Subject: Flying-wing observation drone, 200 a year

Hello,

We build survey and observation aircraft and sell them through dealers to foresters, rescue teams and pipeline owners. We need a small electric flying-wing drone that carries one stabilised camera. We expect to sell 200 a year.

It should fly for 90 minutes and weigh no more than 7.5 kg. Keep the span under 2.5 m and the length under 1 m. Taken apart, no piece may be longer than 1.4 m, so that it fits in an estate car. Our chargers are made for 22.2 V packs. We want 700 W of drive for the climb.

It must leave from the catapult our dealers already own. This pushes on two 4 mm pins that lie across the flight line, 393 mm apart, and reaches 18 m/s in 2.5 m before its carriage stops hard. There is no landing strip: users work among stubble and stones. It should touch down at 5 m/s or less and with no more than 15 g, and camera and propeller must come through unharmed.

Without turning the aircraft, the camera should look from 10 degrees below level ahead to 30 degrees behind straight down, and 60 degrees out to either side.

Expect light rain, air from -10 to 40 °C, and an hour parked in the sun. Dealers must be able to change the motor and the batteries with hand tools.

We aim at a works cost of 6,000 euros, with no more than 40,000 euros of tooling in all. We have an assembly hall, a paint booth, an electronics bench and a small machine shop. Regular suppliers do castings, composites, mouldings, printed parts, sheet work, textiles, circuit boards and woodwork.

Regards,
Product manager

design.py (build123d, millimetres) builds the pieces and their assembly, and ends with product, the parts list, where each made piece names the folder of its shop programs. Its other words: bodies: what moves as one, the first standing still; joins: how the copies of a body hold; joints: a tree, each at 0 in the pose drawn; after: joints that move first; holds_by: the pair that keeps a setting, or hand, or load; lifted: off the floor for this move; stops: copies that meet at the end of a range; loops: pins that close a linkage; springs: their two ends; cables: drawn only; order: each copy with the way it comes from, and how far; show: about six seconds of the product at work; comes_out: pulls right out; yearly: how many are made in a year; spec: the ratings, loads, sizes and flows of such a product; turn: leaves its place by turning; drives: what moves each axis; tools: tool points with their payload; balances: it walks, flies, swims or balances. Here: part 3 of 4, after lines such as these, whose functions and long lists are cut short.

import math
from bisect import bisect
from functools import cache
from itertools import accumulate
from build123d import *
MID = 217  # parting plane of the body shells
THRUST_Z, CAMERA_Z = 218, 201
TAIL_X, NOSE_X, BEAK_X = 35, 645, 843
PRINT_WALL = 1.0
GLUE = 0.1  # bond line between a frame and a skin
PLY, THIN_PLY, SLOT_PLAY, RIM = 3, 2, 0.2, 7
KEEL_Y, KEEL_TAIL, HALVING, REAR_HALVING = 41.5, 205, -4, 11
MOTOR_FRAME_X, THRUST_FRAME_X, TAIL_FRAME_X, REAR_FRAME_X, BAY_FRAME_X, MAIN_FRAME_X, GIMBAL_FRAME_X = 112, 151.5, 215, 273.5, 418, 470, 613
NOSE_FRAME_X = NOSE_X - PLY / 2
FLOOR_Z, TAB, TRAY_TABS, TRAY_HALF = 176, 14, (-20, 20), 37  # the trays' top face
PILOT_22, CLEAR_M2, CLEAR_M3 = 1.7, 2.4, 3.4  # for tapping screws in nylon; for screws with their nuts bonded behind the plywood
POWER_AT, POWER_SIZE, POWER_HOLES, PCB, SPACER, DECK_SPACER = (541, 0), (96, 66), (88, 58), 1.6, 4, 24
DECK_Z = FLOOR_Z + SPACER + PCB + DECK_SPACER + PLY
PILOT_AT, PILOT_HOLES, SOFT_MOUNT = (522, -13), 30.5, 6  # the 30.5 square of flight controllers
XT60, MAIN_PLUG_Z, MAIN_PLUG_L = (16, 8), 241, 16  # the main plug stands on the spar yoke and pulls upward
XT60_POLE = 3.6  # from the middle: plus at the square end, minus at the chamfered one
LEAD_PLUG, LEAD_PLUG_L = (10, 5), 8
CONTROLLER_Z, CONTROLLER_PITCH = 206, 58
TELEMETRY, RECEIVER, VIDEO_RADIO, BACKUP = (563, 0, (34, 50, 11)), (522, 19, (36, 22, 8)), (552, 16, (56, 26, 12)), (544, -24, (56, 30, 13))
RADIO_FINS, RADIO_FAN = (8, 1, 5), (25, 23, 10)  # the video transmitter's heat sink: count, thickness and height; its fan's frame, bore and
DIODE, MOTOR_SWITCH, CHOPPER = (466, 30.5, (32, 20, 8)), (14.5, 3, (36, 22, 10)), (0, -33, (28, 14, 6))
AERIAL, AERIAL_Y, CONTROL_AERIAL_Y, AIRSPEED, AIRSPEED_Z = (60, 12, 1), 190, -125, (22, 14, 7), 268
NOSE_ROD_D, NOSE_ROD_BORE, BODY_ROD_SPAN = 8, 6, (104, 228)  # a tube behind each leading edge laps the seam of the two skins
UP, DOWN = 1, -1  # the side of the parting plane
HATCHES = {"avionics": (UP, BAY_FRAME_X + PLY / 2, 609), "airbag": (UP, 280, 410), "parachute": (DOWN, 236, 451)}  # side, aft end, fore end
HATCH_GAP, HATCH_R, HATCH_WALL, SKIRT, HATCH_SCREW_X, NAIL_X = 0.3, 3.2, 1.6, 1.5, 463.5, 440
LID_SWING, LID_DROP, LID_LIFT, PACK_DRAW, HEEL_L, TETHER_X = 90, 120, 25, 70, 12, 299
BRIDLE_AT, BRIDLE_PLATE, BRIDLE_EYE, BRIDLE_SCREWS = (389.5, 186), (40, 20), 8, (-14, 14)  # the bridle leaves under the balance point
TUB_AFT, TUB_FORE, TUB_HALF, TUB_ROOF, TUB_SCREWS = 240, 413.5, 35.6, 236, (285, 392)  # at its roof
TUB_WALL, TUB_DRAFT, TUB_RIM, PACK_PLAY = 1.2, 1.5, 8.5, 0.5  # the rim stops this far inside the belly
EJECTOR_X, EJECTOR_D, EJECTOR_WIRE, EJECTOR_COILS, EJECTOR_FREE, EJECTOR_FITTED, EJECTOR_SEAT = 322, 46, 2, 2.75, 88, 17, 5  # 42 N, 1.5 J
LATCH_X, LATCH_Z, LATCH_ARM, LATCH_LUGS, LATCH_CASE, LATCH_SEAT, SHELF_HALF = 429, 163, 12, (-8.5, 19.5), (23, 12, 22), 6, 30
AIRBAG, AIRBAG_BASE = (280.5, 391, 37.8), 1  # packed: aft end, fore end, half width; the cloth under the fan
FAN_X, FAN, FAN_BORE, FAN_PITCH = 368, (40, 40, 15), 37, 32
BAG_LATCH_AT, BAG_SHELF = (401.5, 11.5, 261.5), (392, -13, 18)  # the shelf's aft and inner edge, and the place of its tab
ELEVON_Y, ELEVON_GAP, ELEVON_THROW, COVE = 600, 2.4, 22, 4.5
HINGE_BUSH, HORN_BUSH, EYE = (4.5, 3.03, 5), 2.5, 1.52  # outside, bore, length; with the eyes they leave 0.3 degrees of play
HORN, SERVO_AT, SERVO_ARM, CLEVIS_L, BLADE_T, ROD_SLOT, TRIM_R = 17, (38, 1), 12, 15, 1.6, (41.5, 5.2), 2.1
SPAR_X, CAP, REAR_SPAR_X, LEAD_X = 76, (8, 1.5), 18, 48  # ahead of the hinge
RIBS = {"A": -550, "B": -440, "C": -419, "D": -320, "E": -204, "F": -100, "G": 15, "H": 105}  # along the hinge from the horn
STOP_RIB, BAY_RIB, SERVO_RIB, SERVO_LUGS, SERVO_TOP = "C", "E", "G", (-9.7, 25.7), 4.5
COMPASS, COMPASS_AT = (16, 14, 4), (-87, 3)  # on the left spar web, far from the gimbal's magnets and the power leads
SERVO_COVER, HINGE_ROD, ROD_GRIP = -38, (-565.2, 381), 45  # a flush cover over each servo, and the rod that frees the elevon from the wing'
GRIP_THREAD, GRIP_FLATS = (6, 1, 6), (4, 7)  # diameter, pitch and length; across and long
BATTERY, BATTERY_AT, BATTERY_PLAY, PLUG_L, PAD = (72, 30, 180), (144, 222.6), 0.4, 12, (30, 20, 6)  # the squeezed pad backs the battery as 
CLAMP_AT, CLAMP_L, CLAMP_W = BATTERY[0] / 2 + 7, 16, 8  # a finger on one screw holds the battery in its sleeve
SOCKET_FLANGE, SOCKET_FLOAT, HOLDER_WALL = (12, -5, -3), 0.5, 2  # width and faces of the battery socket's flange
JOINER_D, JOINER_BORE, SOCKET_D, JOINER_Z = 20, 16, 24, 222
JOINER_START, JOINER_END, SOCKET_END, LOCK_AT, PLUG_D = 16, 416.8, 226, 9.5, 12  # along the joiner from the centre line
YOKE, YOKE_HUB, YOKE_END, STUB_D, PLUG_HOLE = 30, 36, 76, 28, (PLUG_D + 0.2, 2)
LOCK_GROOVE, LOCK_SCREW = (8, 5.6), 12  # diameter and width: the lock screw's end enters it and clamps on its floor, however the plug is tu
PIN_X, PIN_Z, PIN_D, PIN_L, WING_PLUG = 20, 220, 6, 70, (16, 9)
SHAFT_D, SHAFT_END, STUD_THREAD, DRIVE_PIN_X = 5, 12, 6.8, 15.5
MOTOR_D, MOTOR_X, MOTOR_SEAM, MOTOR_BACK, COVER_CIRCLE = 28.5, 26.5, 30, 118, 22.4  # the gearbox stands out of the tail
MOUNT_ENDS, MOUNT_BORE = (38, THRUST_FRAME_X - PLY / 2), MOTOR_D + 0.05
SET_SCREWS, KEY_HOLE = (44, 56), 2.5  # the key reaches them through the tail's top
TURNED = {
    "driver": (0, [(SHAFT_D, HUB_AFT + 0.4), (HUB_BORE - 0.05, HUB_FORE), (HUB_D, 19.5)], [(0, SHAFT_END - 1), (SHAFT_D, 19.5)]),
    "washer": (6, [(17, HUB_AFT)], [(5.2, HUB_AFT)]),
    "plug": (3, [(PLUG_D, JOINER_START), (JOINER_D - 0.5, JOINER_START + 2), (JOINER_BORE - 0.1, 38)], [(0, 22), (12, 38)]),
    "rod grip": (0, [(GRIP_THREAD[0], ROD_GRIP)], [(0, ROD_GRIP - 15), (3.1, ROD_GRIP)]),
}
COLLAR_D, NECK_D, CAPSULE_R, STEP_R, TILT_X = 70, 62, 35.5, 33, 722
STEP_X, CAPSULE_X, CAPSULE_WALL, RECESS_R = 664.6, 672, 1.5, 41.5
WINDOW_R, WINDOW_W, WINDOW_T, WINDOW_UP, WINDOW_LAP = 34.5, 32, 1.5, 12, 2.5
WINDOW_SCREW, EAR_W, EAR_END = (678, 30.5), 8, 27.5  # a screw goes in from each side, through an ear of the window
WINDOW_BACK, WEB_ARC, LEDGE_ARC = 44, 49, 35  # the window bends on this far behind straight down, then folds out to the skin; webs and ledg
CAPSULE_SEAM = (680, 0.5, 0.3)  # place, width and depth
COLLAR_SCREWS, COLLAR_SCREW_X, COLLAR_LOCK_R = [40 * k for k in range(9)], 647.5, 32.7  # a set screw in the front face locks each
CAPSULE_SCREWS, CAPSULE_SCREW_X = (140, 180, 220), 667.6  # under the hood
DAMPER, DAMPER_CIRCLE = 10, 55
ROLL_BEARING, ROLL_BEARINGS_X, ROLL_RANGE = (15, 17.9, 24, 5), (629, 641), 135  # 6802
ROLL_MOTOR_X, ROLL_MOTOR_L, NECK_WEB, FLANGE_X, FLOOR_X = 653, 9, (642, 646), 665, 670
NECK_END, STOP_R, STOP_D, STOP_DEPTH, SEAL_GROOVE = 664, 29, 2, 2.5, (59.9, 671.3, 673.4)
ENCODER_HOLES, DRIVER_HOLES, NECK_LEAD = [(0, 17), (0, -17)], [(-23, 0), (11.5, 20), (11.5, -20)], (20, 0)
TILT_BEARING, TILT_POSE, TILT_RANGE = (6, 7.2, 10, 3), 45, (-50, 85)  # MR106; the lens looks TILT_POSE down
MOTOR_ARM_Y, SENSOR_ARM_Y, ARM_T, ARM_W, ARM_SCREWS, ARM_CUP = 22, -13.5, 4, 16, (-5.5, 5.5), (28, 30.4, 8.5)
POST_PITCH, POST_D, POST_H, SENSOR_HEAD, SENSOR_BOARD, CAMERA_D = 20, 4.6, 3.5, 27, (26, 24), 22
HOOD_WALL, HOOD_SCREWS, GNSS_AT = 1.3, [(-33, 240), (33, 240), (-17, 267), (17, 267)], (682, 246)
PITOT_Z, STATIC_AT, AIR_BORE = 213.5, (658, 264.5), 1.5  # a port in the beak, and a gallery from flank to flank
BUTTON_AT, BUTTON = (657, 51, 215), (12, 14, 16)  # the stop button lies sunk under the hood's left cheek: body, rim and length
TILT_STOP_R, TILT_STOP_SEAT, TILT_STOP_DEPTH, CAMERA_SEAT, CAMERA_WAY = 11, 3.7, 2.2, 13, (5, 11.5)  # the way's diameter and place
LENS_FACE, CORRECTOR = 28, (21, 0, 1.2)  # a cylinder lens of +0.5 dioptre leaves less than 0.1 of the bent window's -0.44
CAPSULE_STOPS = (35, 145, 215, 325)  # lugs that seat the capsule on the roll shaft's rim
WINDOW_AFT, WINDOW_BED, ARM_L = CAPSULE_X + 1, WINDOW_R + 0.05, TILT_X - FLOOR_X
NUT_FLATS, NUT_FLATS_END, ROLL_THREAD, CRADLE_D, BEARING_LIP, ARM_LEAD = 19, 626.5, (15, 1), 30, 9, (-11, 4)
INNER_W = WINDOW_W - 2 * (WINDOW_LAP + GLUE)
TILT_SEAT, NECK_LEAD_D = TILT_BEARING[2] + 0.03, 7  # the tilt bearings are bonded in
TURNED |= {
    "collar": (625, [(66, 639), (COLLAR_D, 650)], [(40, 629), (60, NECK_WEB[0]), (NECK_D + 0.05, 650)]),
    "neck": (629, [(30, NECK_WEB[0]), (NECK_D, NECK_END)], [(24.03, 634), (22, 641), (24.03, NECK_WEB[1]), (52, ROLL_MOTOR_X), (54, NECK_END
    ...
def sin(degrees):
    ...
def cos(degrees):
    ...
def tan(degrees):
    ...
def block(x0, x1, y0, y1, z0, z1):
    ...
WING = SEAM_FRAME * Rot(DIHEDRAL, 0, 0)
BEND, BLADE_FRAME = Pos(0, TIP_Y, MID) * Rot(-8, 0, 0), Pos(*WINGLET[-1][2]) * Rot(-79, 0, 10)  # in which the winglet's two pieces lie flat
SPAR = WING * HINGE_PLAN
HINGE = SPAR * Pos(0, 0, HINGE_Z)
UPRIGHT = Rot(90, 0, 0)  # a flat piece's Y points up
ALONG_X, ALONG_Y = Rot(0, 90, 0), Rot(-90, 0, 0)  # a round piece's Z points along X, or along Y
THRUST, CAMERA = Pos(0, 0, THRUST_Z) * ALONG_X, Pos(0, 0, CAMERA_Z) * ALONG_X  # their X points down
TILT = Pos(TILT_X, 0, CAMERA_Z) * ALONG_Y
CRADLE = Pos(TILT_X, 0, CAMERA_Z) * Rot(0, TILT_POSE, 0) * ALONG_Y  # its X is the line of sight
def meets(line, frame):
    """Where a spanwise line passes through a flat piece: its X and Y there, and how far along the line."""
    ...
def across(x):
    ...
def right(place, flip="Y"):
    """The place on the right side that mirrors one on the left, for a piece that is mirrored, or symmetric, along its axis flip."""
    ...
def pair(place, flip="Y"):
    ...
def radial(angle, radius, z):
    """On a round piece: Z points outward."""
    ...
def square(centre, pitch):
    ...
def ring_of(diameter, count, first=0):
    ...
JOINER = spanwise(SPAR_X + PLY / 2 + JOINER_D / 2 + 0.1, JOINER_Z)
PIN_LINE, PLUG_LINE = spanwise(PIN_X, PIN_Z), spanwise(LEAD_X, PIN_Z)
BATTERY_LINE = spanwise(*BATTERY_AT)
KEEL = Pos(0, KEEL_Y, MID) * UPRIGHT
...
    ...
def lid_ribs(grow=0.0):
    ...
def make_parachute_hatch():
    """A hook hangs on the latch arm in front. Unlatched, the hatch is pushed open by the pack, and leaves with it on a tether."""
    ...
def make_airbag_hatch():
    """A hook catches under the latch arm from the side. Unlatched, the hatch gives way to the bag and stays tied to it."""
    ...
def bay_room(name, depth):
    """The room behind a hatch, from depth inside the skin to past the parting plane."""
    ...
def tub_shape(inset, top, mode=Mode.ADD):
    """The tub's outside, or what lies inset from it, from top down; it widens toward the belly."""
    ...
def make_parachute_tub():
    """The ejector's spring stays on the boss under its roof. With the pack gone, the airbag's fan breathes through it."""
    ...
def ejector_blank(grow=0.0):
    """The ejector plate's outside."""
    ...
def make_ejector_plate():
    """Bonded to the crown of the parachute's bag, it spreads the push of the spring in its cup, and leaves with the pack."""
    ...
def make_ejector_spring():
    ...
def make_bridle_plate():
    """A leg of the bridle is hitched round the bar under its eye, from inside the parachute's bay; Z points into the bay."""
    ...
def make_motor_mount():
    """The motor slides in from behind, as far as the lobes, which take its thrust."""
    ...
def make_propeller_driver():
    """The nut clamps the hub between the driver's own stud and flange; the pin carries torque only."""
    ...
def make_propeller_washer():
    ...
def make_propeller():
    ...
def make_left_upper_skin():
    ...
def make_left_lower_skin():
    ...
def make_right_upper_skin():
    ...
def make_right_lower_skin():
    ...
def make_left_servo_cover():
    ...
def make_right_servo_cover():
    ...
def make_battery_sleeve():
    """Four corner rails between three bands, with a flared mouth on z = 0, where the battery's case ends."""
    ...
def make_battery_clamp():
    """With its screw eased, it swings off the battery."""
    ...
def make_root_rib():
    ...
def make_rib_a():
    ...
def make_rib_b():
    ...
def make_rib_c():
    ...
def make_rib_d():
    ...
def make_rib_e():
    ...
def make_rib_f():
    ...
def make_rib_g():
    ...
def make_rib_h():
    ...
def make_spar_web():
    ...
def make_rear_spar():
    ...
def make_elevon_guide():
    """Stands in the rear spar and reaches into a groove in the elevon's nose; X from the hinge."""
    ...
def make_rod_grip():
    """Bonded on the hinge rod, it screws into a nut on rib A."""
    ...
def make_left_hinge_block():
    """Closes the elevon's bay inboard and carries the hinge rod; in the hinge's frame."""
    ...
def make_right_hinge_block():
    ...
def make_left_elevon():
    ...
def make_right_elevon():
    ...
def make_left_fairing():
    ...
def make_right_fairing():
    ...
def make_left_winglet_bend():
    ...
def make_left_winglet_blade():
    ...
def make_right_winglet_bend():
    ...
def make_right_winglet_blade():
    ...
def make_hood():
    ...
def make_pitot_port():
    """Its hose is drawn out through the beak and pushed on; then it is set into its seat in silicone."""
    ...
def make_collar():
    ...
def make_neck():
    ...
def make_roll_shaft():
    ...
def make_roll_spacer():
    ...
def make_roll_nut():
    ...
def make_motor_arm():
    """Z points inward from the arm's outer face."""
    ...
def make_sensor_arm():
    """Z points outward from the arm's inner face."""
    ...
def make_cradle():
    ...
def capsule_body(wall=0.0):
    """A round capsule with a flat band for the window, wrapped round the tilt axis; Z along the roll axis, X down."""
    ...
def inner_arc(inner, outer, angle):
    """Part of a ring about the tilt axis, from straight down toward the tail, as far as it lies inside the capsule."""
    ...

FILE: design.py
def make_capsule():
    half, (x, _), (seam, wide, deep) = WINDOW_W / 2 - WINDOW_LAP, WINDOW_SCREW, CAPSULE_SEAM
    ear, ends = WINDOW_W / 2 + WINDOW_T, (x - EAR_W / 2 - 0.3, x + EAR_W / 2 + 1.3)
    with BuildPart() as part:
        add(capsule_body())
        disc(2 * STEP_R, STEP_X, CAPSULE_X)
        bosses = [block(EAR_END - 2, WINDOW_R, way * 10, way * 30, CAPSULE_X, ends[1] + CAPSULE_WALL) for way in (1, -1)]
        add(capsule_body(CAPSULE_WALL).cut(*bosses), mode=Mode.SUBTRACT)
        drill(NECK_D + 0.25, ends[1] + 2 - STEP_X, Pos(0, 0, STEP_X) * Rot(180, 0, 0), sink=NECK_D + 1.4, point=False)
        rim = TURNED["roll shaft"][1][-1][1]
        with Locations(*(Rot(0, 0, a) for a in CAPSULE_STOPS)):
            add(block(NECK_D / 2 - 1.6, STEP_R + 1.3, -2, 2, rim, rim + 2))
        opening = [(20, 683), (50, 683), (50, TILT_X + 50), (-50 * tan(WINDOW_UP - 5), TILT_X + 50), (0, TILT_X)]
        add(prism(opening, -half, half, Plane.XZ), mode=Mode.SUBTRACT)
        web = inner_arc(WINDOW_BED - 1.2, 70, WEB_ARC)
        for way in (1, -1):  # a web and a ledge for each edge of the window's inward bend; a recess for the window's ear; the seam
            extrude(Pos(0, way * half, 0) * web, CAPSULE_WALL, dir=(0, way, 0))
            extrude(Pos(0, way * half, 0) * inner_arc(WINDOW_BED - 1.2, WINDOW_BED - 0.05, LEDGE_ARC), 1.2, dir=(0, -way, 0))
            seat = [(EAR_END - 0.3, 30), (EAR_END - 0.3, ear), (WINDOW_R - WINDOW_T, ear), (WINDOW_R, ear - WINDOW_T), (40, ear - WINDOW_T), (40, 30)]
            add(prism([(down, way * y) for down, y in seat], *ends), mode=Mode.SUBTRACT)
        add(block(-40, EAR_END - 2, -40, 40, seam - wide / 2, seam + wide / 2).cut(capsule_body(deep)), mode=Mode.SUBTRACT)
        drill(PILOT_22, 6, *WINDOW_SEATS)
        drill(2.2, 3, *(radial(a, STEP_R, CAPSULE_SCREW_X) for a in CAPSULE_SCREWS), sink=4.5)
    return part.part


def window_bend():
    """Section of the window behind straight down: on round the tilt axis, then out between the webs to the capsule's skin."""
    t, end, sides = WINDOW_T, WINDOW_BACK, []
    first = Vector(cos(end), -sin(end)) * (WINDOW_BED + 2 * t)
    last = Vector(WINDOW_BED - t, -WINDOW_FOLD)
    for s in (0, t):
        bends = [(Vector(0, 0), WINDOW_BED + s, 0, -end), (first, 2 * t - s, 180 - end, 270 - end), (last, t + s, 90 - end, 0)]
        a, b, c = [[centre + Vector(cos(turn), sin(turn)) * r for turn in (start, (start + stop) / 2, stop)] for centre, r, start, stop in bends]
        sides.append([a, b, [b[2], c[0]], c])
    inner, outer = sides
    runs = [*inner, [inner[-1][2], outer[-1][2]], *(run[::-1] for run in outer[::-1]), [outer[0][0], inner[0][0]]]
    return TILT_PLANE * Face(Wire([Edge.make_three_point_arc(*run) if len(run) == 3 else Edge.make_line(*run) for run in runs]))


def make_window():
    with BuildPart() as part:
        with BuildSketch(TILT_PLANE):
            Circle(WINDOW_BED + WINDOW_T)
            Circle(WINDOW_BED, mode=Mode.SUBTRACT)
            Polygon((0, 0), (50, 0), (50, 50), (-50 * tan(WINDOW_UP), 50), align=None, mode=Mode.INTERSECT)
            notch(WINDOW_BED, WINDOW_BED + WINDOW_T, WINDOW_AFT - TILT_X, -WINDOW_FOLD, mode=Mode.ADD)
        extrude(amount=WINDOW_W / 2, both=True)
        extrude(window_bend(), INNER_W / 2, both=True)
        with BuildSketch(Plane.XY.offset(WINDOW_SCREW[0])):
            with Locations((WINDOW_BED - WINDOW_T, WINDOW_W / 2)):
                Circle(2 * WINDOW_T)
                Circle(WINDOW_T, mode=Mode.SUBTRACT)
                notch(0, 5, 0, 5, mode=Mode.INTERSECT)
            notch(EAR_END, WINDOW_BED - WINDOW_T, WINDOW_W / 2 + WINDOW_T, WINDOW_W / 2 + 2 * WINDOW_T, mode=Mode.ADD)
            mirror(about=Plane.XZ)
        extrude(amount=EAR_W / 2, both=True)
        drill(CLEAR_M2, 2, *(seat * Pos(0, 0, WINDOW_T) for seat in WINDOW_SEATS), point=False)
    return part.part


def make_power_board():
    with BuildPart() as part:
        with BuildSketch():
            RectangleRounded(*POWER_SIZE, 3)
            holes(3.2, *square((0, 0), POWER_HOLES))
        extrude(amount=PCB)
    return part.part


def make_sensor_board():
    with BuildPart() as part:
        with BuildSketch():
            RectangleRounded(*SENSOR_BOARD, 3)
            holes(2.2, *POSTS)
        extrude(amount=PCB)
    return part.part


# ---- Bought pieces, to their outer sizes
def make_screw(kind, d, length):
    head, high, key = {"cap": ({2: 3.8, 3: 5.5, 5: 8.5}.get(d), d, 0.8 * d), "button": (1.9 * d, 0.55 * d, 2 * d / 3), "tapping": (1.9 * d, 0.83 * d, 0.6 * d),
                       "sunk": (2.24 * d, 0, 0.65 * d), "set": (d, 0, d / 2)}[kind]
    tip = [(0, -length), (0.1 * d, -length), (d / 2, 0.8 * d - length)] if kind == "tapping" else [(0, -length), (0.38 * d, -length), (d / 2, 0.12 * d - length)]
    top = {"cap": [(d / 2, 0), (head / 2, 0), (head / 2, 0.9 * high), (head / 2 - 0.1 * high, high)], "sunk": [(d / 2, (d - head) / 2), (head / 2, 0)], "set": [(d / 2, 0)]}.get(
        kind, [(d / 2, 0), (head / 2, 0), (head / 2, 0.3 * high), (0.4 * head, 0.75 * high), (0.25 * head, high)])
    with BuildPart() as part:
        with BuildSketch(Plane.XZ):
            Polygon(*tip, *top, (0, high), align=None)
        revolve(axis=Axis.Z)
        with BuildSketch(Plane.XY.offset(high)):
            RegularPolygon(key / 2, 6, major_radius=False)
        extrude(amount=-0.4 * d, mode=Mode.SUBTRACT)
    return part.part


def make_ring(outside, bore, length, edge=0.0, z=0):
    """A pin, tube, washer, bearing ring or motor ring along Z."""
    with BuildPart() as part:
        disc(outside, z, z + length, bore)
        if edge:
            chamfer(part.edges().filter_by(GeomType.CIRCLE), edge)
    return part.part


def make_nut(d, flats, high):
    with BuildPart() as part:
        with BuildSketch():
            RegularPolygon(flats / 2, 6, major_radius=False)
            holes(d, (0, 0))
        extrude(amount=high)
    return part.part


def make_bearing(sizes):
    """Its inner and its outer ring."""
    bore, ring, outside, wide = sizes
    return make_ring(ring, bore, wide, 0.15), make_ring(outside, ring + 0.1, wide, 0.15)


def make_case(long, wide, high, corner=1.5):
    """A cased unit that stands on z = 0."""
    with BuildPart() as part:
        with BuildSketch():
            RectangleRounded(long, wide, corner)
        extrude(amount=high)
    return part.part


def make_seal():
    with BuildPart() as part:
        Torus(SEAL_GROOVE[0] / 2 + 0.7, 0.75)
    return part.part


def make_motor_stator():
    """Gearbox and can, with the three-pole socket in its back."""
    with BuildPart() as part:
        disc(MOTOR_D, MOTOR_X, MOTOR_BACK, SHAFT_D + 0.1)
        chamfer(part.edges().filter_by(GeomType.CIRCLE).group_by(SortBy.RADIUS)[-1], 0.3)
        disc(MOTOR_D + 1, MOTOR_SEAM - 0.2, MOTOR_SEAM + 0.2, MOTOR_D - 0.8, mode=Mode.SUBTRACT)
        for head in ring_of(COVER_CIRCLE, 4, 45):
            disc(4.8, MOTOR_X, MOTOR_X + 0.4, 4.2, at=head, mode=Mode.SUBTRACT)
            disc(1.8, MOTOR_X, MOTOR_X + 1, at=head, mode=Mode.SUBTRACT)
        add(prism(keyed(XT60, 0.05), MOTOR_BACK - 5.05, MOTOR_BACK), mode=Mode.SUBTRACT)
    return part.part


def make_motor_rotor():
    """The gearbox's output shaft, with its cross hole."""
    with BuildPart() as part:
        disc(SHAFT_D, SHAFT_END, MOTOR_BACK - 10)
        drill(2, SHAFT_D, radial(0, SHAFT_D / 2, DRIVE_PIN_X))
    return part.part


def make_servo_case(lugs, long, thick, deep, seat):
    """The output stands on z = 0; the lugs bear at z = -seat."""
    middle = sum(lugs) / 2
    with BuildPart() as part:
        add(block(middle - long / 2, middle + long / 2, -thick / 2, thick / 2, -deep, 0))
        add(block(lugs[0] - 2.5, lugs[1] + 2.5, -thick / 2, thick / 2, -seat, 2 - seat))
        drill(2.4, 3, *(Pos(x, 0, 2 - seat) for x in lugs))
        drill(5.1, 4, Pos(0, 0, 0), point=False)
    return part.part


def make_servo_output(reach, z, thick, eye=0):
    """The splined shaft with its arm, which points along X."""
    with BuildPart() as part:
        disc(5, -3.9, z)
        with BuildSketch(Plane.XY.offset(z)):
            Circle(3.5)
            with Locations((reach, 0)):
                Circle(2.3)
            make_hull()
            if eye:
                holes(eye, (reach, 0))
        extrude(amount=thick)
    return part.part


def make_clevis():
    with BuildPart() as part:
        with BuildSketch(Plane.XZ):
            SlotCenterPoint((5, 0), (0, 0), 4)
            notch(5, CLEVIS_L, -2, 2, mode=Mode.ADD)
            holes(1.48, (0, 0))
        extrude(amount=2, both=True)
        add(block(-3, 6.5, -0.9, 0.9, -3, 3), mode=Mode.SUBTRACT)
        drill(2, 9, Pos(CLEVIS_L, 0, 0) * ALONG_X, point=False)
    return part.part


def keyed(size, play):
    x, y = size[0] / 2 - 1.2 + play, size[1] / 2 - 1.2 + play
    key = min(1.5, y / 2)
    return [(-x, -y), (x - key, -y), (x, key - y), (x, y - key), (x - key, y), (-x, y)]


def make_connector(size, male, body, nose=5, flange=None):
    """Half of a keyed plug, with its lead-in; the halves meet on z = 0, the male's body above and the female's below."""
    rows = [(0, 0), (0, 0.7 - nose), (-0.7, -nose)] if male else [(0.75, 0), (0.05, -0.7), (0.05, -nose - 0.05)]
    with BuildPart() as part:
        add(block(-size[0] / 2, size[0] / 2, -size[1] / 2, size[1] / 2, 0, body if male else -body))
        if flange:
            add(block(-size[0] / 2, size[0] / 2, -flange[0] / 2, flange[0] / 2, *flange[1:]))
        add(Solid.make_loft([Pos(0, 0, z) * Wire.make_polygon(keyed(size, play)) for play, z in rows], ruled=True), mode=Mode.ADD if male else Mode.SUBTRACT)
    return part.part


def make_power_unit(size, sockets):
    """A cased unit that stands on z = 0, with XT60 sockets sunk in it that grip their plugs."""
    with BuildPart() as part:
        add(make_case(*size))
        with Locations(*sockets):
            add(prism(keyed(XT60, -0.02), -5.05, 0), mode=Mode.SUBTRACT)
    return part.part


def make_fan():
    """It draws in at z = 0."""
    with BuildPart() as part:
        add(make_case(*FAN, 3))
        disc(FAN_BORE, 0, FAN[2], 20, mode=Mode.SUBTRACT)
        with PolarLocations(0, 4):
            add(block(9, FAN_BORE / 2 + 0.5, -1, 1, FAN[2] - 2, FAN[2]))
        drill(3, 8, *(Pos(*p, 0) * Rot(180, 0, 0) for p in square((0, 0), (FAN_PITCH, FAN_PITCH))), point=False)
    return part.part


def make_stop_button():
    """Its rim bears on z = 0, and its face looks down."""
    with BuildPart() as part:
        disc(BUTTON[0], 0, BUTTON[2])
        disc(BUTTON[1], -1.5, 0)
        disc(10.4, -1.5, -0.5, 10, mode=Mode.SUBTRACT)
    return part.part


def make_damper():
    """A silicone bobbin, tapped at z = 0 and with a stud at the other end."""
    with BuildPart() as part:
        disc(DAMPER, 0, DAMPER)
        disc(3, DAMPER, DAMPER + 4)
        drill(3, 5.5, Rot(180, 0, 0), point=False)
    return part.part


def make_autopilot():
    with BuildPart() as part:
        add(make_case(40, 40, 3, 4))
        add(block(-20, 20, -11.5, 11.5, 3, 14))
        drill(3.2, 4, *(Pos(*p, 3) for p in square((0, 0), (PILOT_HOLES, PILOT_HOLES))))
    return part.part


def make_motor_controller():
    with BuildPart() as part:
        add(make_case(66, 26, 2))
        add(block(-24, 24, -13, 13, 2, 10))
        for k in range(-2, 3):
            add(block(-24, 24, 5.5 * k - 0.8, 5.5 * k + 0.8, 10, 15))
        drill(3.2, 3, *(Pos(y, 0, 2) for y, _ in CONTROLLER_SCREWS))
    return part.part


def make_video_transmitter():
    """A fan in the middle of its heat sink blows along the fins to both ends."""
    (long, wide, high), (count, thick, fin), (frame, bore, hub) = VIDEO_RADIO[2], RADIO_FINS, RADIO_FAN
    pitch = (wide - thick) / (count - 1)
    with BuildPart() as part:
        add(make_case(long, wide, high, thick / 2))
        with BuildSketch(Plane.XY.offset(high)):
            with GridLocations(0, pitch, 1, count - 1):
                Rectangle(long, pitch - thick)
        extrude(amount=-fin, mode=Mode.SUBTRACT)
        add(block(-frame / 2, frame / 2, -frame / 2, frame / 2, high - thick, high))
        disc(bore, high - fin, high, mode=Mode.SUBTRACT)
        disc(hub, high - fin, high)
    return part.part


def make_gimbal_controller():
    with BuildPart() as part:
        disc(57, 3, 4.6, 33)
        for hole in DRIVER_HOLES:
            disc(4.5, 0, 3, at=hole)
        for way in (1, -1):
            add(block(-12, 0, way * 19, way * 25, 4.6, 7))
        drill(2.2, 5, *(Pos(*p, 4.6) for p in DRIVER_HOLES))
        drill(7, 3, Pos(*NECK_LEAD, 4.6))
    return part.part


def make_encoder_head():
    with BuildPart() as part:
        add(make_case(24, 40, PCB, 4))
        drill(19, PCB, Pos(0, 0, PCB), point=False)
        drill(2.2, PCB, *(Pos(*p, PCB) for p in ENCODER_HOLES))
    return part.part


def make_camera():
    """Z is the line of sight."""
    with BuildPart() as part:
        disc(CAMERA_D, -22, CAMERA_SEAT)
        disc(26, CAMERA_SEAT, LENS_FACE)
        disc(CORRECTOR[0] + 0.1, LENS_FACE - 1.5, LENS_FACE, mode=Mode.SUBTRACT)
        disc(14, LENS_FACE - 3.6, LENS_FACE, mode=Mode.SUBTRACT)
        add(Solid.make_sphere(12, Plane((0, 0, LENS_FACE - 13.7))) & Solid.make_cylinder(6.5, 4, Plane((0, 0, LENS_FACE - 4))))
    return part.part


def make_battery():
    """Its plug meets the socket on z = 0."""
    with BuildPart() as part:
        add(make_connector(XT60, True, PLUG_L))
        add(block(-27, -15, -0.6, 0.6, 3, PLUG_L))  # pull tab
        add(Pos(0, 0, PLUG_L) * make_case(*BATTERY, 5))
    return part.part


def make_parachute():
    """The canopy in its bag, with the pilot chute folded under it; the ejector's spring presses it on the hatch."""
    aft = HATCHES["parachute"][1]
    with BuildPart() as part:
        tub_shape(TUB_WALL + PACK_PLAY, TUB_ROOF - TUB_WALL - PACK_PLAY - PRINT_WALL)
        add(bay_room("parachute", HATCH_WALL - 0.2), mode=Mode.INTERSECT)
        add(ejector_blank(GLUE), mode=Mode.SUBTRACT)
        add(prism([(aft, 140), (aft, 176), (aft + 30, 160), (aft + 30, 140)], -26, 26, Plane.XZ), mode=Mode.SUBTRACT)  # over the hatch's tongue
        add(lid_ribs(2), mode=Mode.SUBTRACT)  # and its ribs
        drill(7, 4, *(Pos(x, 0, TUB_ROOF) for x in TUB_SCREWS), point=False)
    return part.part


def make_airbag():
    """Folded round its fan, whose screws clamp the cloth to the tray."""
    aft, fore, half = AIRBAG
    with BuildPart() as part:
        with BuildSketch(Plane.XY.offset(BAY_TOP)):
            notch(aft, fore, -half, half, 6, Mode.ADD)
        extrude(amount=40)
        add(bay_room("airbag", HATCH_WALL + 0.3), mode=Mode.INTERSECT)
        add(Pos(FAN_X + 5, 0, BAY_TOP + AIRBAG_BASE) * make_case(FAN[0] + 10.5, FAN[1] + 0.5, FAN[2] + 0.5), mode=Mode.SUBTRACT)
        for start, depth in ((aft, 2.6), (aft + 7, 5)):  # the hatch's tongue lies on it, and the tether in a hollow
            add(block(start, TETHER_X + 4, -9, 9, TETHER_EYE.position.Z - depth, 300), mode=Mode.SUBTRACT)
        drill(FAN_BORE - 2, 2, Pos(FAN_X, 0, BAY_TOP + AIRBAG_BASE), point=False)
        drill(CLEAR_M3, 2, *(Pos(*p, BAY_TOP + AIRBAG_BASE) for p in FAN_SCREWS), point=False)
        for x in TUB_SCREWS:
            disc(7.5, BAY_TOP, BAY_TOP + 5, at=(x, 0), mode=Mode.SUBTRACT)
    return part.part


# ---- Where the pieces stand
FLIP, FORWARD, AFT = Rot(180, 0, 0), ALONG_X, Rot(0, -90, 0)
SHAFT = THRUST * Rot(0, 0, 180)  # set screws up
CONTROLLER = across(TAIL_FRAME_X + PLY / 2) * Pos(0, CONTROLLER_Z - MID, 0)
POWER = Pos(*POWER_AT, FLOOR_Z + SPACER) * Rot(0, 0, 180)
MAIN_PLUG = Pos(JOINER.position.X + yoke_plan(YOKE_HUB)[-1][0] - XT60[1] / 2, 0, MAIN_PLUG_Z) * Rot(0, 0, 90)
BATTERY_STOP = RIB[STOP_RIB] * Pos(*meets(BATTERY_LINE, RIB[STOP_RIB])[:2], THIN_PLY / 2)
CLAMP = SLEEVE * Pos(CLAMP_AT, 0, 0) * FLIP
GRIP = HINGE * Pos(0, RIBS["A"] - PLY / 2, 0) * UPRIGHT  # on rib A, with Z inboard
INCIDENCE = PIN_LINE * Pos(0, meets(PIN_LINE, RIB["A"])[2] + PLY - PIN_L, 0) * ALONG_Y
LATCH = Pos(LATCH_X, 0, FLOOR_Z - PLY - LATCH_SEAT) * FLIP
BAG_LATCH = Pos(BAG_LATCH_AT) * Rot(0, 0, -90)
LATCH_SERVOS = [LATCH * Rot(0, 0, -90), BAG_LATCH]
KEEL_INSIDE, MAIN_FRONT = KEEL * Pos(0, 0, PLY / 2), across(MAIN_FRAME_X + PLY / 2)
DIODES, SWITCH = pair(KEEL_INSIDE * Pos(*DIODE[:2], 0)), MAIN_FRONT * Pos(*MOTOR_SWITCH[:2], 0)
POWER_PLUGS = [*(diode * socket for diode in DIODES for socket in DIODE_SOCKETS), *(SWITCH * socket for socket in SWITCH_SOCKETS)]
BRIDLES = [BRIDLE, right(BRIDLE) * Rot(0, 0, 180)]
WEB_AFT = SPAR * Pos(SPAR_X - PLY / 2, 0, 0) * Rot(0, 0, -90) * UPRIGHT  # its X points inboard
BUSHES = [HINGE * Pos(0, run, 0) * ALONG_Y for run in (HINGE_FACES[0] - HINGE_BUSH[2], ELEVON_FACES[0], HINGE_FACES[1])]
# Plugs in the leads, each lying on a face with its male half toward Z
KEEL_PLUG_Y = KEEL_Y - PLY / 2 - LEAD_PLUG[1] / 2
LEAD_PLUGS = {"camera": Pos(592, -KEEL_PLUG_Y, 250) * FORWARD, "hood": Pos(592, -KEEL_PLUG_Y, 234) * FORWARD, "video": Pos(592, KEEL_PLUG_Y, 252) * FORWARD,
              **{name: MAIN_FRONT * Pos(y, 3, LEAD_PLUG[1] / 2) * UPRIGHT for name, y in (("backup", -12), ("latch", -25))},
              **{name: Pos(x, -22, BAY_TOP + LEAD_PLUG[1] / 2) * ALONG_Y for name, x in (("fan", 397), ("airbag", 409))},
              "compass": WEB_AFT * Pos(45, -4, LEAD_PLUG[1] / 2) * AFT * Rot(0, 0, 90)}
LEAD_PLUGS["left"], LEAD_PLUGS["right"] = pair(SPAR * Pos(SPAR_X - PLY / 2 - LEAD_PLUG[1] / 2, -6, 6) * ALONG_Y * Rot(0, 0, 90))
MOTOR_ARM, SENSOR_ARM = (Pos(TILT_X, y, CAMERA_Z) * UPRIGHT for y in (MOTOR_ARM_Y + ARM_T, SENSOR_ARM_Y))
SENSOR = SENSOR_ARM * Pos(0, 0, ARM_T + POST_H + PCB)
GIMBAL_BOARD = CAMERA * Pos(0, 0, NECK_WEB[0]) * FLIP
TILT_BEARINGS_Y = (MOTOR_ARM_Y, SENSOR_ARM_Y - TILT_BEARING[3])
DAMPER_X = GIMBAL_FRAME_X + PLY / 2


def both(*places):
    """First the left ones, then the right ones."""
    return [*places, *(right(place) for place in places)]


def copies(piece, places):
    return [place * piece for place in places]


def stuck(face, unit):
    return face * Pos(*unit[:2], 0) * make_case(*unit[2])


if __name__ == "__main__":
    roll_inner, roll_outer = make_bearing(ROLL_BEARING)
    tilt_inner, tilt_outer = make_bearing(TILT_BEARING)
    nut_m2, nut_m3 = make_nut(2, 4, 1.6), make_nut(3, 5.5, 2.4)
    cap = make_case(CAP[0], cap_line(UP)[1][0] - cap_line(UP)[0][0], CAP[1], 0.1)
    assembly = Compound(children=[
        Pos(0, 0, MID) * make_lower_shell(),  # Lower shell-1
        Pos(0, 0, MID) * make_upper_shell(),  # Upper shell-1
        *copies(make_ring(NOSE_ROD_D, NOSE_ROD_BORE, body_rod()[1]), pair(body_rod()[0])),  # Body nose tube
        across(MOTOR_FRAME_X) * make_motor_frame(),  # Motor frame-1
        across(THRUST_FRAME_X) * make_thrust_frame(),  # Thrust frame-1
        across(TAIL_FRAME_X) * make_tail_frame(),  # Tail frame-1
        across(REAR_FRAME_X) * make_rear_frame(),  # Rear frame-1
        across(BAY_FRAME_X) * make_bay_frame(),  # Bay frame-1
        across(MAIN_FRAME_X) * make_main_frame(),  # Main frame-1
        across(GIMBAL_FRAME_X) * make_gimbal_frame(),  # Gimbal frame-1
        across(NOSE_FRAME_X) * make_nose_frame(),  # Nose frame-1
        *copies(make_keel_web(), pair(KEEL, "Z")),  # Keel web
        *copies(make_body_rib(), pair(BODY_RIB, "Z")),  # Body rib
        *copies(make_launch_shoe(), pair(BODY_RIB, "Z")),  # Launch shoe
        Pos(0, 0, FLOOR_Z - PLY / 2) * make_avionics_tray(),  # Avionics tray-1
        Pos(0, 0, TUB_ROOF + PLY / 2) * make_tub_tray(),  # Tub tray-1
        Pos(0, 0, BAG_SHELF_Z) * make_airbag_shelf(),  # Airbag shelf-1

        Pos(0, 0, FLOOR_Z - PLY / 2) * make_latch_shelf(),  # Latch shelf-1
        Pos(JOINER.position) * make_spar_yoke(),  # Spar yoke-1
        *copies(make_ring(SOCKET_D, JOINER_D, SOCKET_END - JOINER_START, 0.3), pair(JOINER * ALONG_Y * Pos(0, 0, JOINER_START))),  # Joiner socket
        *copies(make_screw("cap", 5, LOCK_SCREW), [Pos(JOINER.position) * Pos(*p, LOCK_GROOVE[0] / 2 + LOCK_SCREW) for p in LOCKS]),  # Wing lock screw
        *copies(make_connector(WING_PLUG, False, PLUG_L), pair(WING_CONTACT)),  # Wing socket
        Location() * make_hood(),  # Hood-1
        Pos(0, 0, PITOT_Z) * FORWARD * make_pitot_port(),  # Pitot port-1
        Pos(BUTTON_AT) * make_stop_button(),  # Stop button-1
        *copies(make_ring(4, 3, 4, z=-4), [Pos(NOSE_X, y, z) * AFT for y, z in HOOD_SCREWS]),  # Hood insert
        *copies(make_screw("cap", 3, 8), [Pos(NOSE_X - PLY, y, z) * AFT for y, z in HOOD_SCREWS]),  # Hood screw
        Location() * make_avionics_hatch(),  # Avionics hatch-1
        HATCH_SCREW * make_screw("sunk", 4, 45),  # Hatch screw-1

        Location() * make_parachute_tub(),  # Parachute tub-1
        *copies(make_screw("button", 3, 8), [Pos(x, 0, TUB_ROOF - TUB_WALL) * FLIP for x in TUB_SCREWS]),  # Tub screw
        *copies(nut_m3, [Pos(x, 0, BAY_TOP) for x in TUB_SCREWS]),  # Tub nut
        Pos(EJECTOR_X, 0, EJECTOR_FLOOR) * make_ejector_spring(),  # Ejector spring-1
        Location() * make_ejector_plate(),  # Ejector plate-1
        Location() * make_parachute(),  # Parachute-1
        Location() * make_parachute_hatch(),  # Parachute hatch-1
        *copies(make_bridle_plate(), BRIDLES),  # Bridle plate
        *copies(make_screw("sunk", 3, 10), [plate * Pos(x, 0, PLY / 2) for plate in BRIDLES for x in BRIDLE_SCREWS]),  # Bridle screw
        *copies(nut_m3, [plate * Pos(x, 0, -1.5 * PLY) * FLIP for plate in BRIDLES for x in BRIDLE_SCREWS]),  # Bridle nut
        Location() * make_airbag(),  # Airbag-1
        Pos(FAN_X, 0, BAY_TOP + AIRBAG_BASE) * make_fan(),  # Airbag fan-1
        *copies(make_screw("button", 3, 8), [Pos(*p, TUB_ROOF) * FLIP for p in FAN_SCREWS]),  # Fan screw
        Location() * make_airbag_hatch(),  # Airbag hatch-1
        *copies(make_servo_case(LATCH_LUGS, *LATCH_CASE, LATCH_SEAT), LATCH_SERVOS),  # Latch servo
        *copies(make_servo_output(LATCH_ARM, ARM_RISE, 2), [LATCH, BAG_LATCH]),  # Latch arm
        *copies(make_screw("cap", 2, 8), [servo * Pos(lug, 0, 2 - LATCH_SEAT) for servo in LATCH_SERVOS for lug in LATCH_LUGS]),  # Latch screw
        *copies(nut_m2, [servo * Pos(lug, 0, -LATCH_SEAT - PLY) * FLIP for servo in LATCH_SERVOS for lug in LATCH_LUGS]),  # Latch nut

        SHAFT * make_motor_mount(),  # Motor mount-1
        *copies(make_screw("button", 3, 8), [SHAFT * Pos(*p, MOUNT_ENDS[1] + PLY) for p in MOUNT_SCREWS]),  # Mount screw
        *copies(make_screw("set", 3, 3), [SHAFT * radial(0, MOTOR_D / 2 + 3, x) for x in SET_SCREWS]),  # Motor screw
        SHAFT * make_motor_stator(),  # Motor stator-1
        SHAFT * make_motor_rotor(),  # Motor rotor-1
        SHAFT * Pos(0, 0, MOTOR_BACK) * make_connector(XT60, True, PLUG_L),  # Motor plug-1
        SHAFT * make_propeller_driver(),  # Propeller driver-1
        SHAFT * radial(0, -8, DRIVE_PIN_X) * make_ring(2, 0, 16, 0.2),  # Drive pin-1
        SHAFT * make_propeller(),  # Propeller-1
        SHAFT * make_propeller_washer(),  # Propeller washer-1
        SHAFT * Pos(0, 0, TURNED["washer"][0] - 2.7) * make_nut(5, 8, 2.7),  # Propeller nut-1

        WING * make_left_lower_skin(),  # Left lower skin-1
        WING * make_left_upper_skin(),  # Left upper skin-1
        right(WING) * make_right_lower_skin(),  # Right lower skin-1
        right(WING) * make_right_upper_skin(),  # Right upper skin-1
        WING * make_left_servo_cover(),  # Left servo cover-1
        right(WING) * make_right_servo_cover(),  # Right servo cover-1
        BEND * make_left_winglet_bend(),  # Left winglet bend-1
        right(BEND) * make_right_winglet_bend(),  # Right winglet bend-1
        BLADE_FRAME * make_left_winglet_blade(),  # Left winglet blade-1
        right(BLADE_FRAME) * make_right_winglet_blade(),  # Right winglet blade-1
        HINGE * make_left_elevon(),  # Left elevon-1
        right(HINGE) * make_right_elevon(),  # Right elevon-1
        HINGE * make_left_hinge_block(),  # Left hinge block-1
        right(HINGE) * make_right_hinge_block(),  # Right hinge block-1
        HINGE * make_left_fairing(),  # Left fairing-1
        right(HINGE) * make_right_fairing(),  # Right fairing-1
        *copies(make_root_rib(), pair(ROOT_RIB, "Z")),  # Root rib
        *copies(make_rib_a(), pair(RIB["A"], "Z")),  # Rib A
        *copies(make_rib_b(), pair(RIB["B"], "Z")),  # Rib B
        *copies(make_rib_c(), pair(RIB["C"], "Z")),  # Rib C
        *copies(make_rib_d(), pair(RIB["D"], "Z")),  # Rib D
        *copies(make_rib_e(), pair(RIB["E"], "Z")),  # Rib E
        *copies(make_rib_f(), pair(RIB["F"], "Z")),  # Rib F
        *copies(make_rib_g(), pair(RIB["G"], "Z")),  # Rib G
        *copies(make_rib_h(), pair(RIB["H"], "Z")),  # Rib H
        *copies(make_spar_web(), pair(SPAR_WEB, "Z")),  # Spar web
        *copies(make_rear_spar(), pair(REAR_SPAR, "Z")),  # Rear spar
        *copies(make_elevon_guide(), pair(GUIDE, "Z")),  # Elevon guide
        *copies(make_ring(NOSE_ROD_D, NOSE_ROD_BORE, NOSE_ROD_ENDS[1] - NOSE_ROD_ENDS[0]), pair(NOSE_ROD * Pos(0, NOSE_ROD_ENDS[0], 0) * ALONG_Y)),  # Wing nose tube
        *copies(cap, both(*(cap_place(side) * Pos(0, 0, -CAP[1] / 2) for side in (UP, DOWN)))),  # Spar cap
        *copies(make_ring(JOINER_D - 0.1, JOINER_BORE, JOINER_END - JOINER_START - 2), pair(JOINER * ALONG_Y * Pos(0, 0, JOINER_START + 2))),  # Joiner
        *copies(make_joiner_plug(), pair(JOINER * ALONG_Y)),  # Joiner plug
        *copies(make_ring(PIN_D, 0, PIN_L, 0.6), pair(INCIDENCE)),  # Incidence pin
        *copies(make_connector(WING_PLUG, True, PLUG_L), pair(WING_CONTACT)),  # Wing plug
        *copies(make_servo_case(SERVO_LUGS, 30, 10, 30, 9), pair(SERVO)),  # Elevon servo
        *copies(make_servo_output(SERVO_ARM, SERVO_TOP - BLADE_T / 2, BLADE_T, EYE), pair(SERVO * Rot(0, 0, -90))),  # Servo arm
        *copies(make_screw("cap", 2, 8), both(*(SERVO * Pos(x, 0, -7) for x in SERVO_LUGS))),  # Servo screw
        *copies(nut_m2, both(*(SERVO * Pos(x, 0, -9 - PLY) * FLIP for x in SERVO_LUGS))),  # Servo nut
        *copies(make_ring(2, 0, 20, 0.2, -20), pair(ROD * Pos(ROD_L / 2 + 10, 0, 0) * FORWARD)),  # Pushrod
        *copies(make_clevis(), both(ROD, ROD * Pos(ROD_L, 0, 0) * Rot(0, 0, 180))),  # Clevis
        *copies(nut_m2, both(ROD * Pos(CLEVIS_L, 0, 0) * FORWARD, ROD * Pos(ROD_L - CLEVIS_L, 0, 0) * AFT)),  # Clevis nut
        *copies(make_ring(1.5, 0, 4, 0.15), both(*(ROD * Pos(x, -2, 0) * ALONG_Y for x in (0, ROD_L)))),  # Clevis pin
        *copies(make_ring(3, 0, 16, 0.3), pair(HINGE * Pos(0, HINGE_PIN, 0) * ALONG_Y)),  # Hinge pin
        *copies(make_ring(3, 0, HINGE_ROD[1], 0.5), pair(HINGE * Pos(0, HINGE_ROD[0], 0) * ALONG_Y)),  # Hinge rod
        *copies(make_rod_grip(), pair(GRIP * FLIP * Pos(0, 0, -ROD_GRIP))),  # Rod grip
        *copies(make_nut(GRIP_THREAD[0], 10, 3), pair(GRIP)),  # Grip nut
        *copies(make_ring(*HINGE_BUSH, 0.2), both(*BUSHES)),  # Hinge bush
        *copies(make_ring(HORN_BUSH, EYE, BLADE_T), pair(ROD * Pos(0, -BLADE_T / 2, 0) * ALONG_Y)),  # Horn bush

        *copies(make_damper(), [CAMERA * Pos(*p, DAMPER_X) for p in DAMPERS]),  # Damper
        *copies(make_screw("button", 3, 8), [CAMERA * Pos(*p, DAMPER_X - PLY) * FLIP for p in DAMPERS]),  # Damper screw
        CAMERA * make_collar(),  # Collar-1
        *copies(make_screw("sunk", 1.6, 8), [CAMERA * radial(a, COLLAR_D / 2, COLLAR_SCREW_X) for a in COLLAR_SCREWS]),  # Collar screw
        *copies(make_screw("set", 1.6, 2), [CAMERA * lock * Pos(0, 0, 0.3) for lock in COLLAR_LOCKS]),  # Collar set screw
        CAMERA * make_neck(),  # Neck-1
        CAMERA * Pos(*NECK_LEAD, NECK_WEB[0]) * make_ring(NECK_LEAD_D - 0.05, 6, NECK_WEB[1] - NECK_WEB[0]),  # Neck sleeve-1
        *copies(roll_outer, [CAMERA * Pos(0, 0, x) for x in ROLL_BEARINGS_X]),  # Roll bearing outer
        *copies(roll_inner, [CAMERA * Pos(0, 0, x) for x in ROLL_BEARINGS_X]),  # Roll bearing inner
        CAMERA * Pos(0, 0, ROLL_MOTOR_X) * make_ring(53.95, 36, ROLL_MOTOR_L, 0.2),  # Roll stator-1
        CAMERA * Pos(0, 0, ROLL_MOTOR_X) * make_ring(35, 25, ROLL_MOTOR_L, 0.2),  # Roll rotor-1
        CAMERA * Pos(0, 0, NECK_WEB[1]) * make_encoder_head(),  # Roll encoder head-1
        CAMERA * Pos(0, 0, ROLL_MOTOR_X - 4.5) * make_ring(25, 17.55, 3.5, 0.2),  # Roll encoder ring-1
        *copies(make_screw("cap", 2, 5), [CAMERA * Pos(*p, NECK_WEB[1] + PCB) for p in ENCODER_HOLES]),  # Encoder screw
        GIMBAL_BOARD * make_gimbal_controller(),  # Gimbal controller-1
        *copies(make_screw("cap", 2, 8), [GIMBAL_BOARD * Pos(*p, 3 + PCB) for p in DRIVER_HOLES]),  # Gimbal controller screw
        CAMERA * make_roll_shaft(),  # Roll shaft-1
        CAMERA * make_roll_spacer(),  # Roll spacer-1
        CAMERA * make_roll_nut(),  # Roll nut-1
        CAMERA * Pos(STOP_R, 0, FLANGE_X - 3) * make_ring(STOP_D, 0, 6, 0.2),  # Stop pin-1
        CAMERA * Pos(0, 0, sum(SEAL_GROOVE[1:]) / 2) * make_seal(),  # Capsule seal-1
        CAMERA * Pos(-15, 3, FLOOR_X) * make_case(14, 26, 6),  # Video encoder-1
        MOTOR_ARM * make_motor_arm(),  # Motor arm-1
        MOTOR_ARM * Pos(ARM_LEAD[0], 0, 0) * make_ring(ARM_LEAD[1] - 0.05, 3, ARM_T),  # Arm sleeve-1
        SENSOR_ARM * make_sensor_arm(),  # Sensor arm-1
        *copies(make_screw("sunk", 2, 10), [CAMERA * Pos(*p, FLANGE_X) * FLIP for p in ARM_FEET]),  # Arm screw
        *copies(tilt_outer, [TILT * Pos(0, 0, y) for y in TILT_BEARINGS_Y]),  # Tilt bearing outer
        *copies(tilt_inner, [TILT * Pos(0, 0, y) for y in TILT_BEARINGS_Y]),  # Tilt bearing inner
        MOTOR_ARM * Pos(0, 0, ARM_T) * make_ring(ARM_CUP[0], 18.6, 8),  # Tilt stator-1
        CRADLE * Pos(0, 0, 13) * make_ring(18, 14, 8.3, 0.2),  # Tilt rotor-1
        CRADLE * make_cradle(),  # Cradle-1
        CRADLE * Pos(0, 0, TURNED["cradle"][0]) * make_ring(4, 0, 2, 0.15),  # Tilt magnet-1
        CRADLE * FORWARD * make_camera(),  # Camera-1
        CRADLE * FORWARD * make_ring(*CORRECTOR, z=LENS_FACE - 1.5),  # Corrector lens-1
        CRADLE * TILT_STOP * Pos(0, 0, -TILT_STOP_SEAT) * make_ring(STOP_D, 0, 6, 0.2),  # Tilt stop pin-1
        CRADLE * radial(90, CAMERA_D / 2 + 4, 0) * make_screw("set", 3, 4),  # Camera screw-1
        SENSOR * FLIP * make_sensor_board(),  # Sensor board-1
        *copies(make_screw("cap", 2, 6), [SENSOR * Pos(*p, 0) for p in POSTS]),  # Sensor screw
        CAMERA * make_capsule(),  # Capsule-1
        *copies(make_screw("sunk", 2, 6), [CAMERA * radial(a, STEP_R, CAPSULE_SCREW_X) for a in CAPSULE_SCREWS]),  # Capsule screw
        CAMERA * make_window(),  # Window-1
        *copies(make_screw("tapping", 2.2, 6.5), [CAMERA * seat * Pos(0, 0, WINDOW_T) for seat in WINDOW_SEATS]),  # Window screw

        *copies(make_battery(), pair(BATTERY_CONTACT)),  # Battery
        *copies(make_case(*PAD), pair(BATTERY_STOP)),  # Battery pad
        *copies(make_battery_sleeve(), pair(SLEEVE)),  # Battery sleeve
        *copies(make_ring(4, 3, 4, z=-4), pair(CLAMP)),  # Clamp insert
        *copies(make_battery_clamp(), pair(CLAMP * Pos(0, 0, PLY / 2))),  # Battery clamp
        *copies(make_screw("cap", 3, 8), pair(CLAMP * Pos(0, 0, PLY))),  # Clamp screw
        *copies(make_connector(XT60, False, PLUG_L, flange=SOCKET_FLANGE), pair(BATTERY_CONTACT)),  # Battery socket
        *copies(make_socket_holder(), pair(BATTERY_CONTACT)),  # Socket holder
        *copies(make_power_unit(DIODE[2], DIODE_SOCKETS), DIODES),  # Battery diode
        MAIN_PLUG * make_connector(XT60, False, PLUG_L),  # Power socket-1
        MAIN_PLUG * make_connector(XT60, True, MAIN_PLUG_L),  # Main plug-1
        SWITCH * make_power_unit(MOTOR_SWITCH[2], SWITCH_SOCKETS),  # Motor switch-1
        *copies(make_connector(XT60, True, PLUG_L), POWER_PLUGS),  # Power plug
        *copies(make_connector(LEAD_PLUG, False, LEAD_PLUG_L, 4), LEAD_PLUGS.values()),  # Lead socket
        *copies(make_connector(LEAD_PLUG, True, LEAD_PLUG_L, 4), LEAD_PLUGS.values()),  # Lead plug
        POWER * make_power_board(),  # Power board-1
        Pos(0, 0, DECK_Z - PLY / 2) * make_deck(),  # Deck-1
        *copies(make_ring(6, 3.2, SPACER), [Pos(*p, FLOOR_Z) for p in POWER_SCREWS]),  # Board spacer
        *copies(make_ring(6, 3.2, DECK_SPACER), [Pos(*p, FLOOR_Z + SPACER + PCB) for p in POWER_SCREWS]),  # Deck spacer
        *copies(make_screw("cap", 3, 40), [Pos(*p, DECK_Z) for p in POWER_SCREWS]),  # Board screw
        *copies(nut_m3, [Pos(*p, FLOOR_Z - PLY) * FLIP for p in POWER_SCREWS]),  # Board nut
        CONTROLLER * make_motor_controller(),  # Motor controller-1
        *copies(make_screw("button", 3, 8), [CONTROLLER * Pos(y, 0, 2) for y, _ in CONTROLLER_SCREWS]),  # Controller screw
        *copies(nut_m3, [CONTROLLER * Pos(y, 0, -PLY) * FLIP for y, _ in CONTROLLER_SCREWS]),  # Controller nut
        stuck(across(TAIL_FRAME_X + PLY / 2), CHOPPER),  # Brake chopper-1
        Pos(*PILOT_AT, DECK_Z + SOFT_MOUNT) * make_autopilot(),  # Autopilot-1
        *copies(make_ring(7, 3.1, SOFT_MOUNT), [Pos(*p, DECK_Z) for p in PILOT_SCREWS]),  # Soft mount
        *copies(make_screw("cap", 3, 16), [Pos(*p, DECK_Z + SOFT_MOUNT + 3) for p in PILOT_SCREWS]),  # Autopilot screw
        *copies(make_nut(3, 5.5, 4), [Pos(*p, DECK_Z - PLY) * FLIP for p in PILOT_SCREWS]),  # Autopilot nut
        KEEL_INSIDE * Pos(*VIDEO_RADIO[:2], 0) * make_video_transmitter(),  # Video transmitter-1
        stuck(Pos(0, 0, DECK_Z), TELEMETRY),  # Telemetry radio-1
        stuck(Pos(0, 0, DECK_Z), RECEIVER),  # Control receiver-1
        stuck(right(KEEL_INSIDE), BACKUP),  # Backup battery-1
        *copies(make_case(*AERIAL), [*pair(MAIN_FRONT * Pos(AERIAL_Y, 3, 0)), across(REAR_FRAME_X + PLY / 2) * Pos(CONTROL_AERIAL_Y, 2, 0)]),  # Aerial
        Pos(GNSS_AT[0], 0, GNSS_AT[1]) * make_case(30, 30, 10, 3),  # Satellite receiver-1
        WEB_AFT * Pos(-COMPASS_AT[0], COMPASS_AT[1], 0) * make_case(*COMPASS),  # Compass-1
        across(NOSE_X - PLY) * Pos(0, AIRSPEED_Z - MID, 0) * FLIP * make_case(*AIRSPEED),  # Airspeed sensor-1
    ])

# ---- The product
GREY, BLACK, ALUMINIUM = "#9a9a9a paint", "#1c1c1e paint", "aluminium 6061-T6"
SERVO_SWING = round(math.degrees(math.asin(HORN * sin(ELEVON_THROW) / SERVO_ARM)))


def made(names, material, finish, **more):
    return {name: {"folder": name.lower().replace(" ", "_"), "material": material, "finish": finish, **more} for name in names.split(", ")}


def standard(names, size):
    return {name: {"bought": size} for name in names.split(", ")}


def unit(names, sold_as, material, finish, *grams, **more):
    return {name: {"bought": sold_as, "material": material, "finish": finish, "grams": mass, **more} for name, mass in zip(names.split(", "), grams)}


def thread(male, d, pitch, start, end):
    return {"male": male, "d": d, "pitch": pitch, "from": list(start), "to": list(end)}


def each(name, *numbers):
    return [f"{name}-{k}" for k in numbers]


def names(text):
    """Copies from a list of names; one without a number is the first of its piece."""
    return [name if name[-1].isdigit() else name + "-1" for name in text.split(", ")]


def joined(how, first, others):
    return [[names(first)[0], other, how] for other in (names(others) if isinstance(others, str) else others)]


def put(what, way=None, travel=60, **more):
    return {"put": names(what) if isinstance(what, str) else what, **({"from": list(way), "travel": travel} if way else {}), **more}


def moved(what, *path):
    return put(what, path=[list(move) for move in path])


def group(name, way, travel, *steps):
    return [{"group": name, "steps": list(steps)}, put(["@" + name], way, travel)]


def spot(place, *at):
    return list((place * Pos(*at or (0, 0, 0))).position)


def axes(place):
    plane = Plane(place)
    return plane.x_dir, plane.y_dir, plane.z_dir


def hinge(name, on, moves, place, *limits, **more):
    """A hinge about the Z of its place."""
    return {"name": name, "type": "hinge", "on": on, "moves": moves, "at": spot(place), "axis": list(axes(place)[2]), **({"range": list(limits)} if limits else {}), **more}


def lead(d, colour, start, end, *points):
    """A cable through points on the frame, or (body, point), that leaves and arrives along start and end."""
    stops = [p if isinstance(p[0], str) else ("frame", p) for p in points]
    at = [Vector(*p) for _, p in stops]
    ways = [Vector(*start), *((b - a).normalized() + (c - b).normalized() for a, b, c in zip(at, at[1:], at[2:])), Vector(*end)]
    return {"d": d, "finish": colour + " rubber", "through": [[body, list(p), list(way.normalized())] for (body, _), p, way in zip(stops, at, ways)]}


def cores(d, colours, apart, start, end, *points):
    """Single wires side by side."""
    return [lead(d, colour, start, end, *(tuple(Vector(p) + apart * (k - (len(colours) - 1) / 2)) for p in points)) for k, colour in enumerate(colours)]


X, Y, Z = Vector(1, 0, 0), Vector(0, 1, 0), Vector(0, 0, 1)
SIDES = {"Left": (1, lambda place: place), "Right": (2, right)}


def wing_joins(side):
    n = SIDES[side][0]
    ribs = {name: f"Rib {name}-{n}" for name in RIBS}
    upper, lower, web, root, joiner = f"{side} upper skin-1", f"{side} lower skin-1", f"Spar web-{n}", f"Root rib-{n}", f"Joiner-{n}"
    inside = [*ribs.values(), root, f"Rear spar-{n}", f"Wing nose tube-{n}", f"{side} winglet bend-1", f"{side} hinge block-1"]
    bushes = each("Hinge bush", 3 * n - 2, 3 * n - 1, 3 * n)  # bonded with the rod and pin in them, which lines them up
    return [*joined("glue", web, [ribs["A"], joiner, *each("Spar cap", 2 * n - 1, 2 * n)]), *joined("glue", joiner, [ribs["A"], root, f"Joiner plug-{n}"]),
            *joined("glue", upper, [*inside, lower]), *joined("glue", lower, [*inside, f"{side} fairing-1"]),  # the spar is waxed, so that skins and ribs slide on it
            *joined("glue", root, [f"Incidence pin-{n}", f"Wing plug-{n}"]), *joined("glue", ribs["A"], [f"Incidence pin-{n}", f"Grip nut-{n}"]),
            *joined("glue", f"Wing nose tube-{n}", list(ribs.values())), *joined("glue", f"Rear spar-{n}", f"Elevon guide-{n}"),
            *joined("glue", f"Battery sleeve-{n}", [ribs[name] for name in SLEEVE_RIBS]), *joined("press", f"Battery sleeve-{n}", f"Clamp insert-{n}"),
            *([seat, bush, "glue"] for seat, bush in zip(names(f"{side} hinge block, {side} elevon, {side} winglet bend"), bushes)),
            *joined("glue", f"Rear spar-{n}", [ribs[name] for name in RIBS if name >= BAY_RIB]), *joined("glue", ribs[BAY_RIB], f"{side} hinge block"),
            *joined("glue", ribs[SERVO_RIB], each("Servo nut", 2 * n - 1, 2 * n)), *joined("glue", ribs[STOP_RIB], f"Battery pad-{n}"),
            *joined("glue", f"{side} elevon", f"Hinge pin-{n}, Horn bush-{n}"), *joined("glue", f"Hinge rod-{n}", f"Rod grip-{n}"),
            # in silicone: the servo cover peels off, and the blade breaks away on a hard landing and is replaced
            *joined("glue", f"{side} servo cover", [upper, ribs[SERVO_RIB]]), *joined("glue", f"{side} winglet bend", f"{side} winglet blade"),
            *([f"Clevis-{k}", f"Clevis pin-{k}", "press"] for k in (2 * n - 1, 2 * n))]


def lead_plug(name, *path):
    """A plug is pushed into its socket, and the socket is then stuck down."""
    k, way = list(LEAD_PLUGS).index(name) + 1, axes(LEAD_PLUGS[name])[2]
    return [{"group": f"lead {k}", "steps": [put(f"Lead socket-{k}"), put(f"Lead plug-{k}", way, 10)]}, moved([f"@lead {k}"], *path)]


def power_unit(name, plugs, *path):
    """A unit is stuck down with its plugs in it."""
    return [{"group": name, "steps": [put(name), *(put(f"Power plug-{k}", axes(POWER_PLUGS[k - 1])[2], 10) for k in plugs)]}, moved(["@" + name], *path)]


def pole(k, plus):
    """Where a core leaves a power plug: the red one at the square end of its key."""
    return tuple(spot(POWER_PLUGS[k - 1], -XT60_POLE if plus else XT60_POLE, 0, PLUG_L))


def plug_end(name, male):
    """Where its lead leaves a plug or its socket."""
    return tuple(spot(LEAD_PLUGS[name], 0, 0, LEAD_PLUG_L if male else -LEAD_PLUG_L))
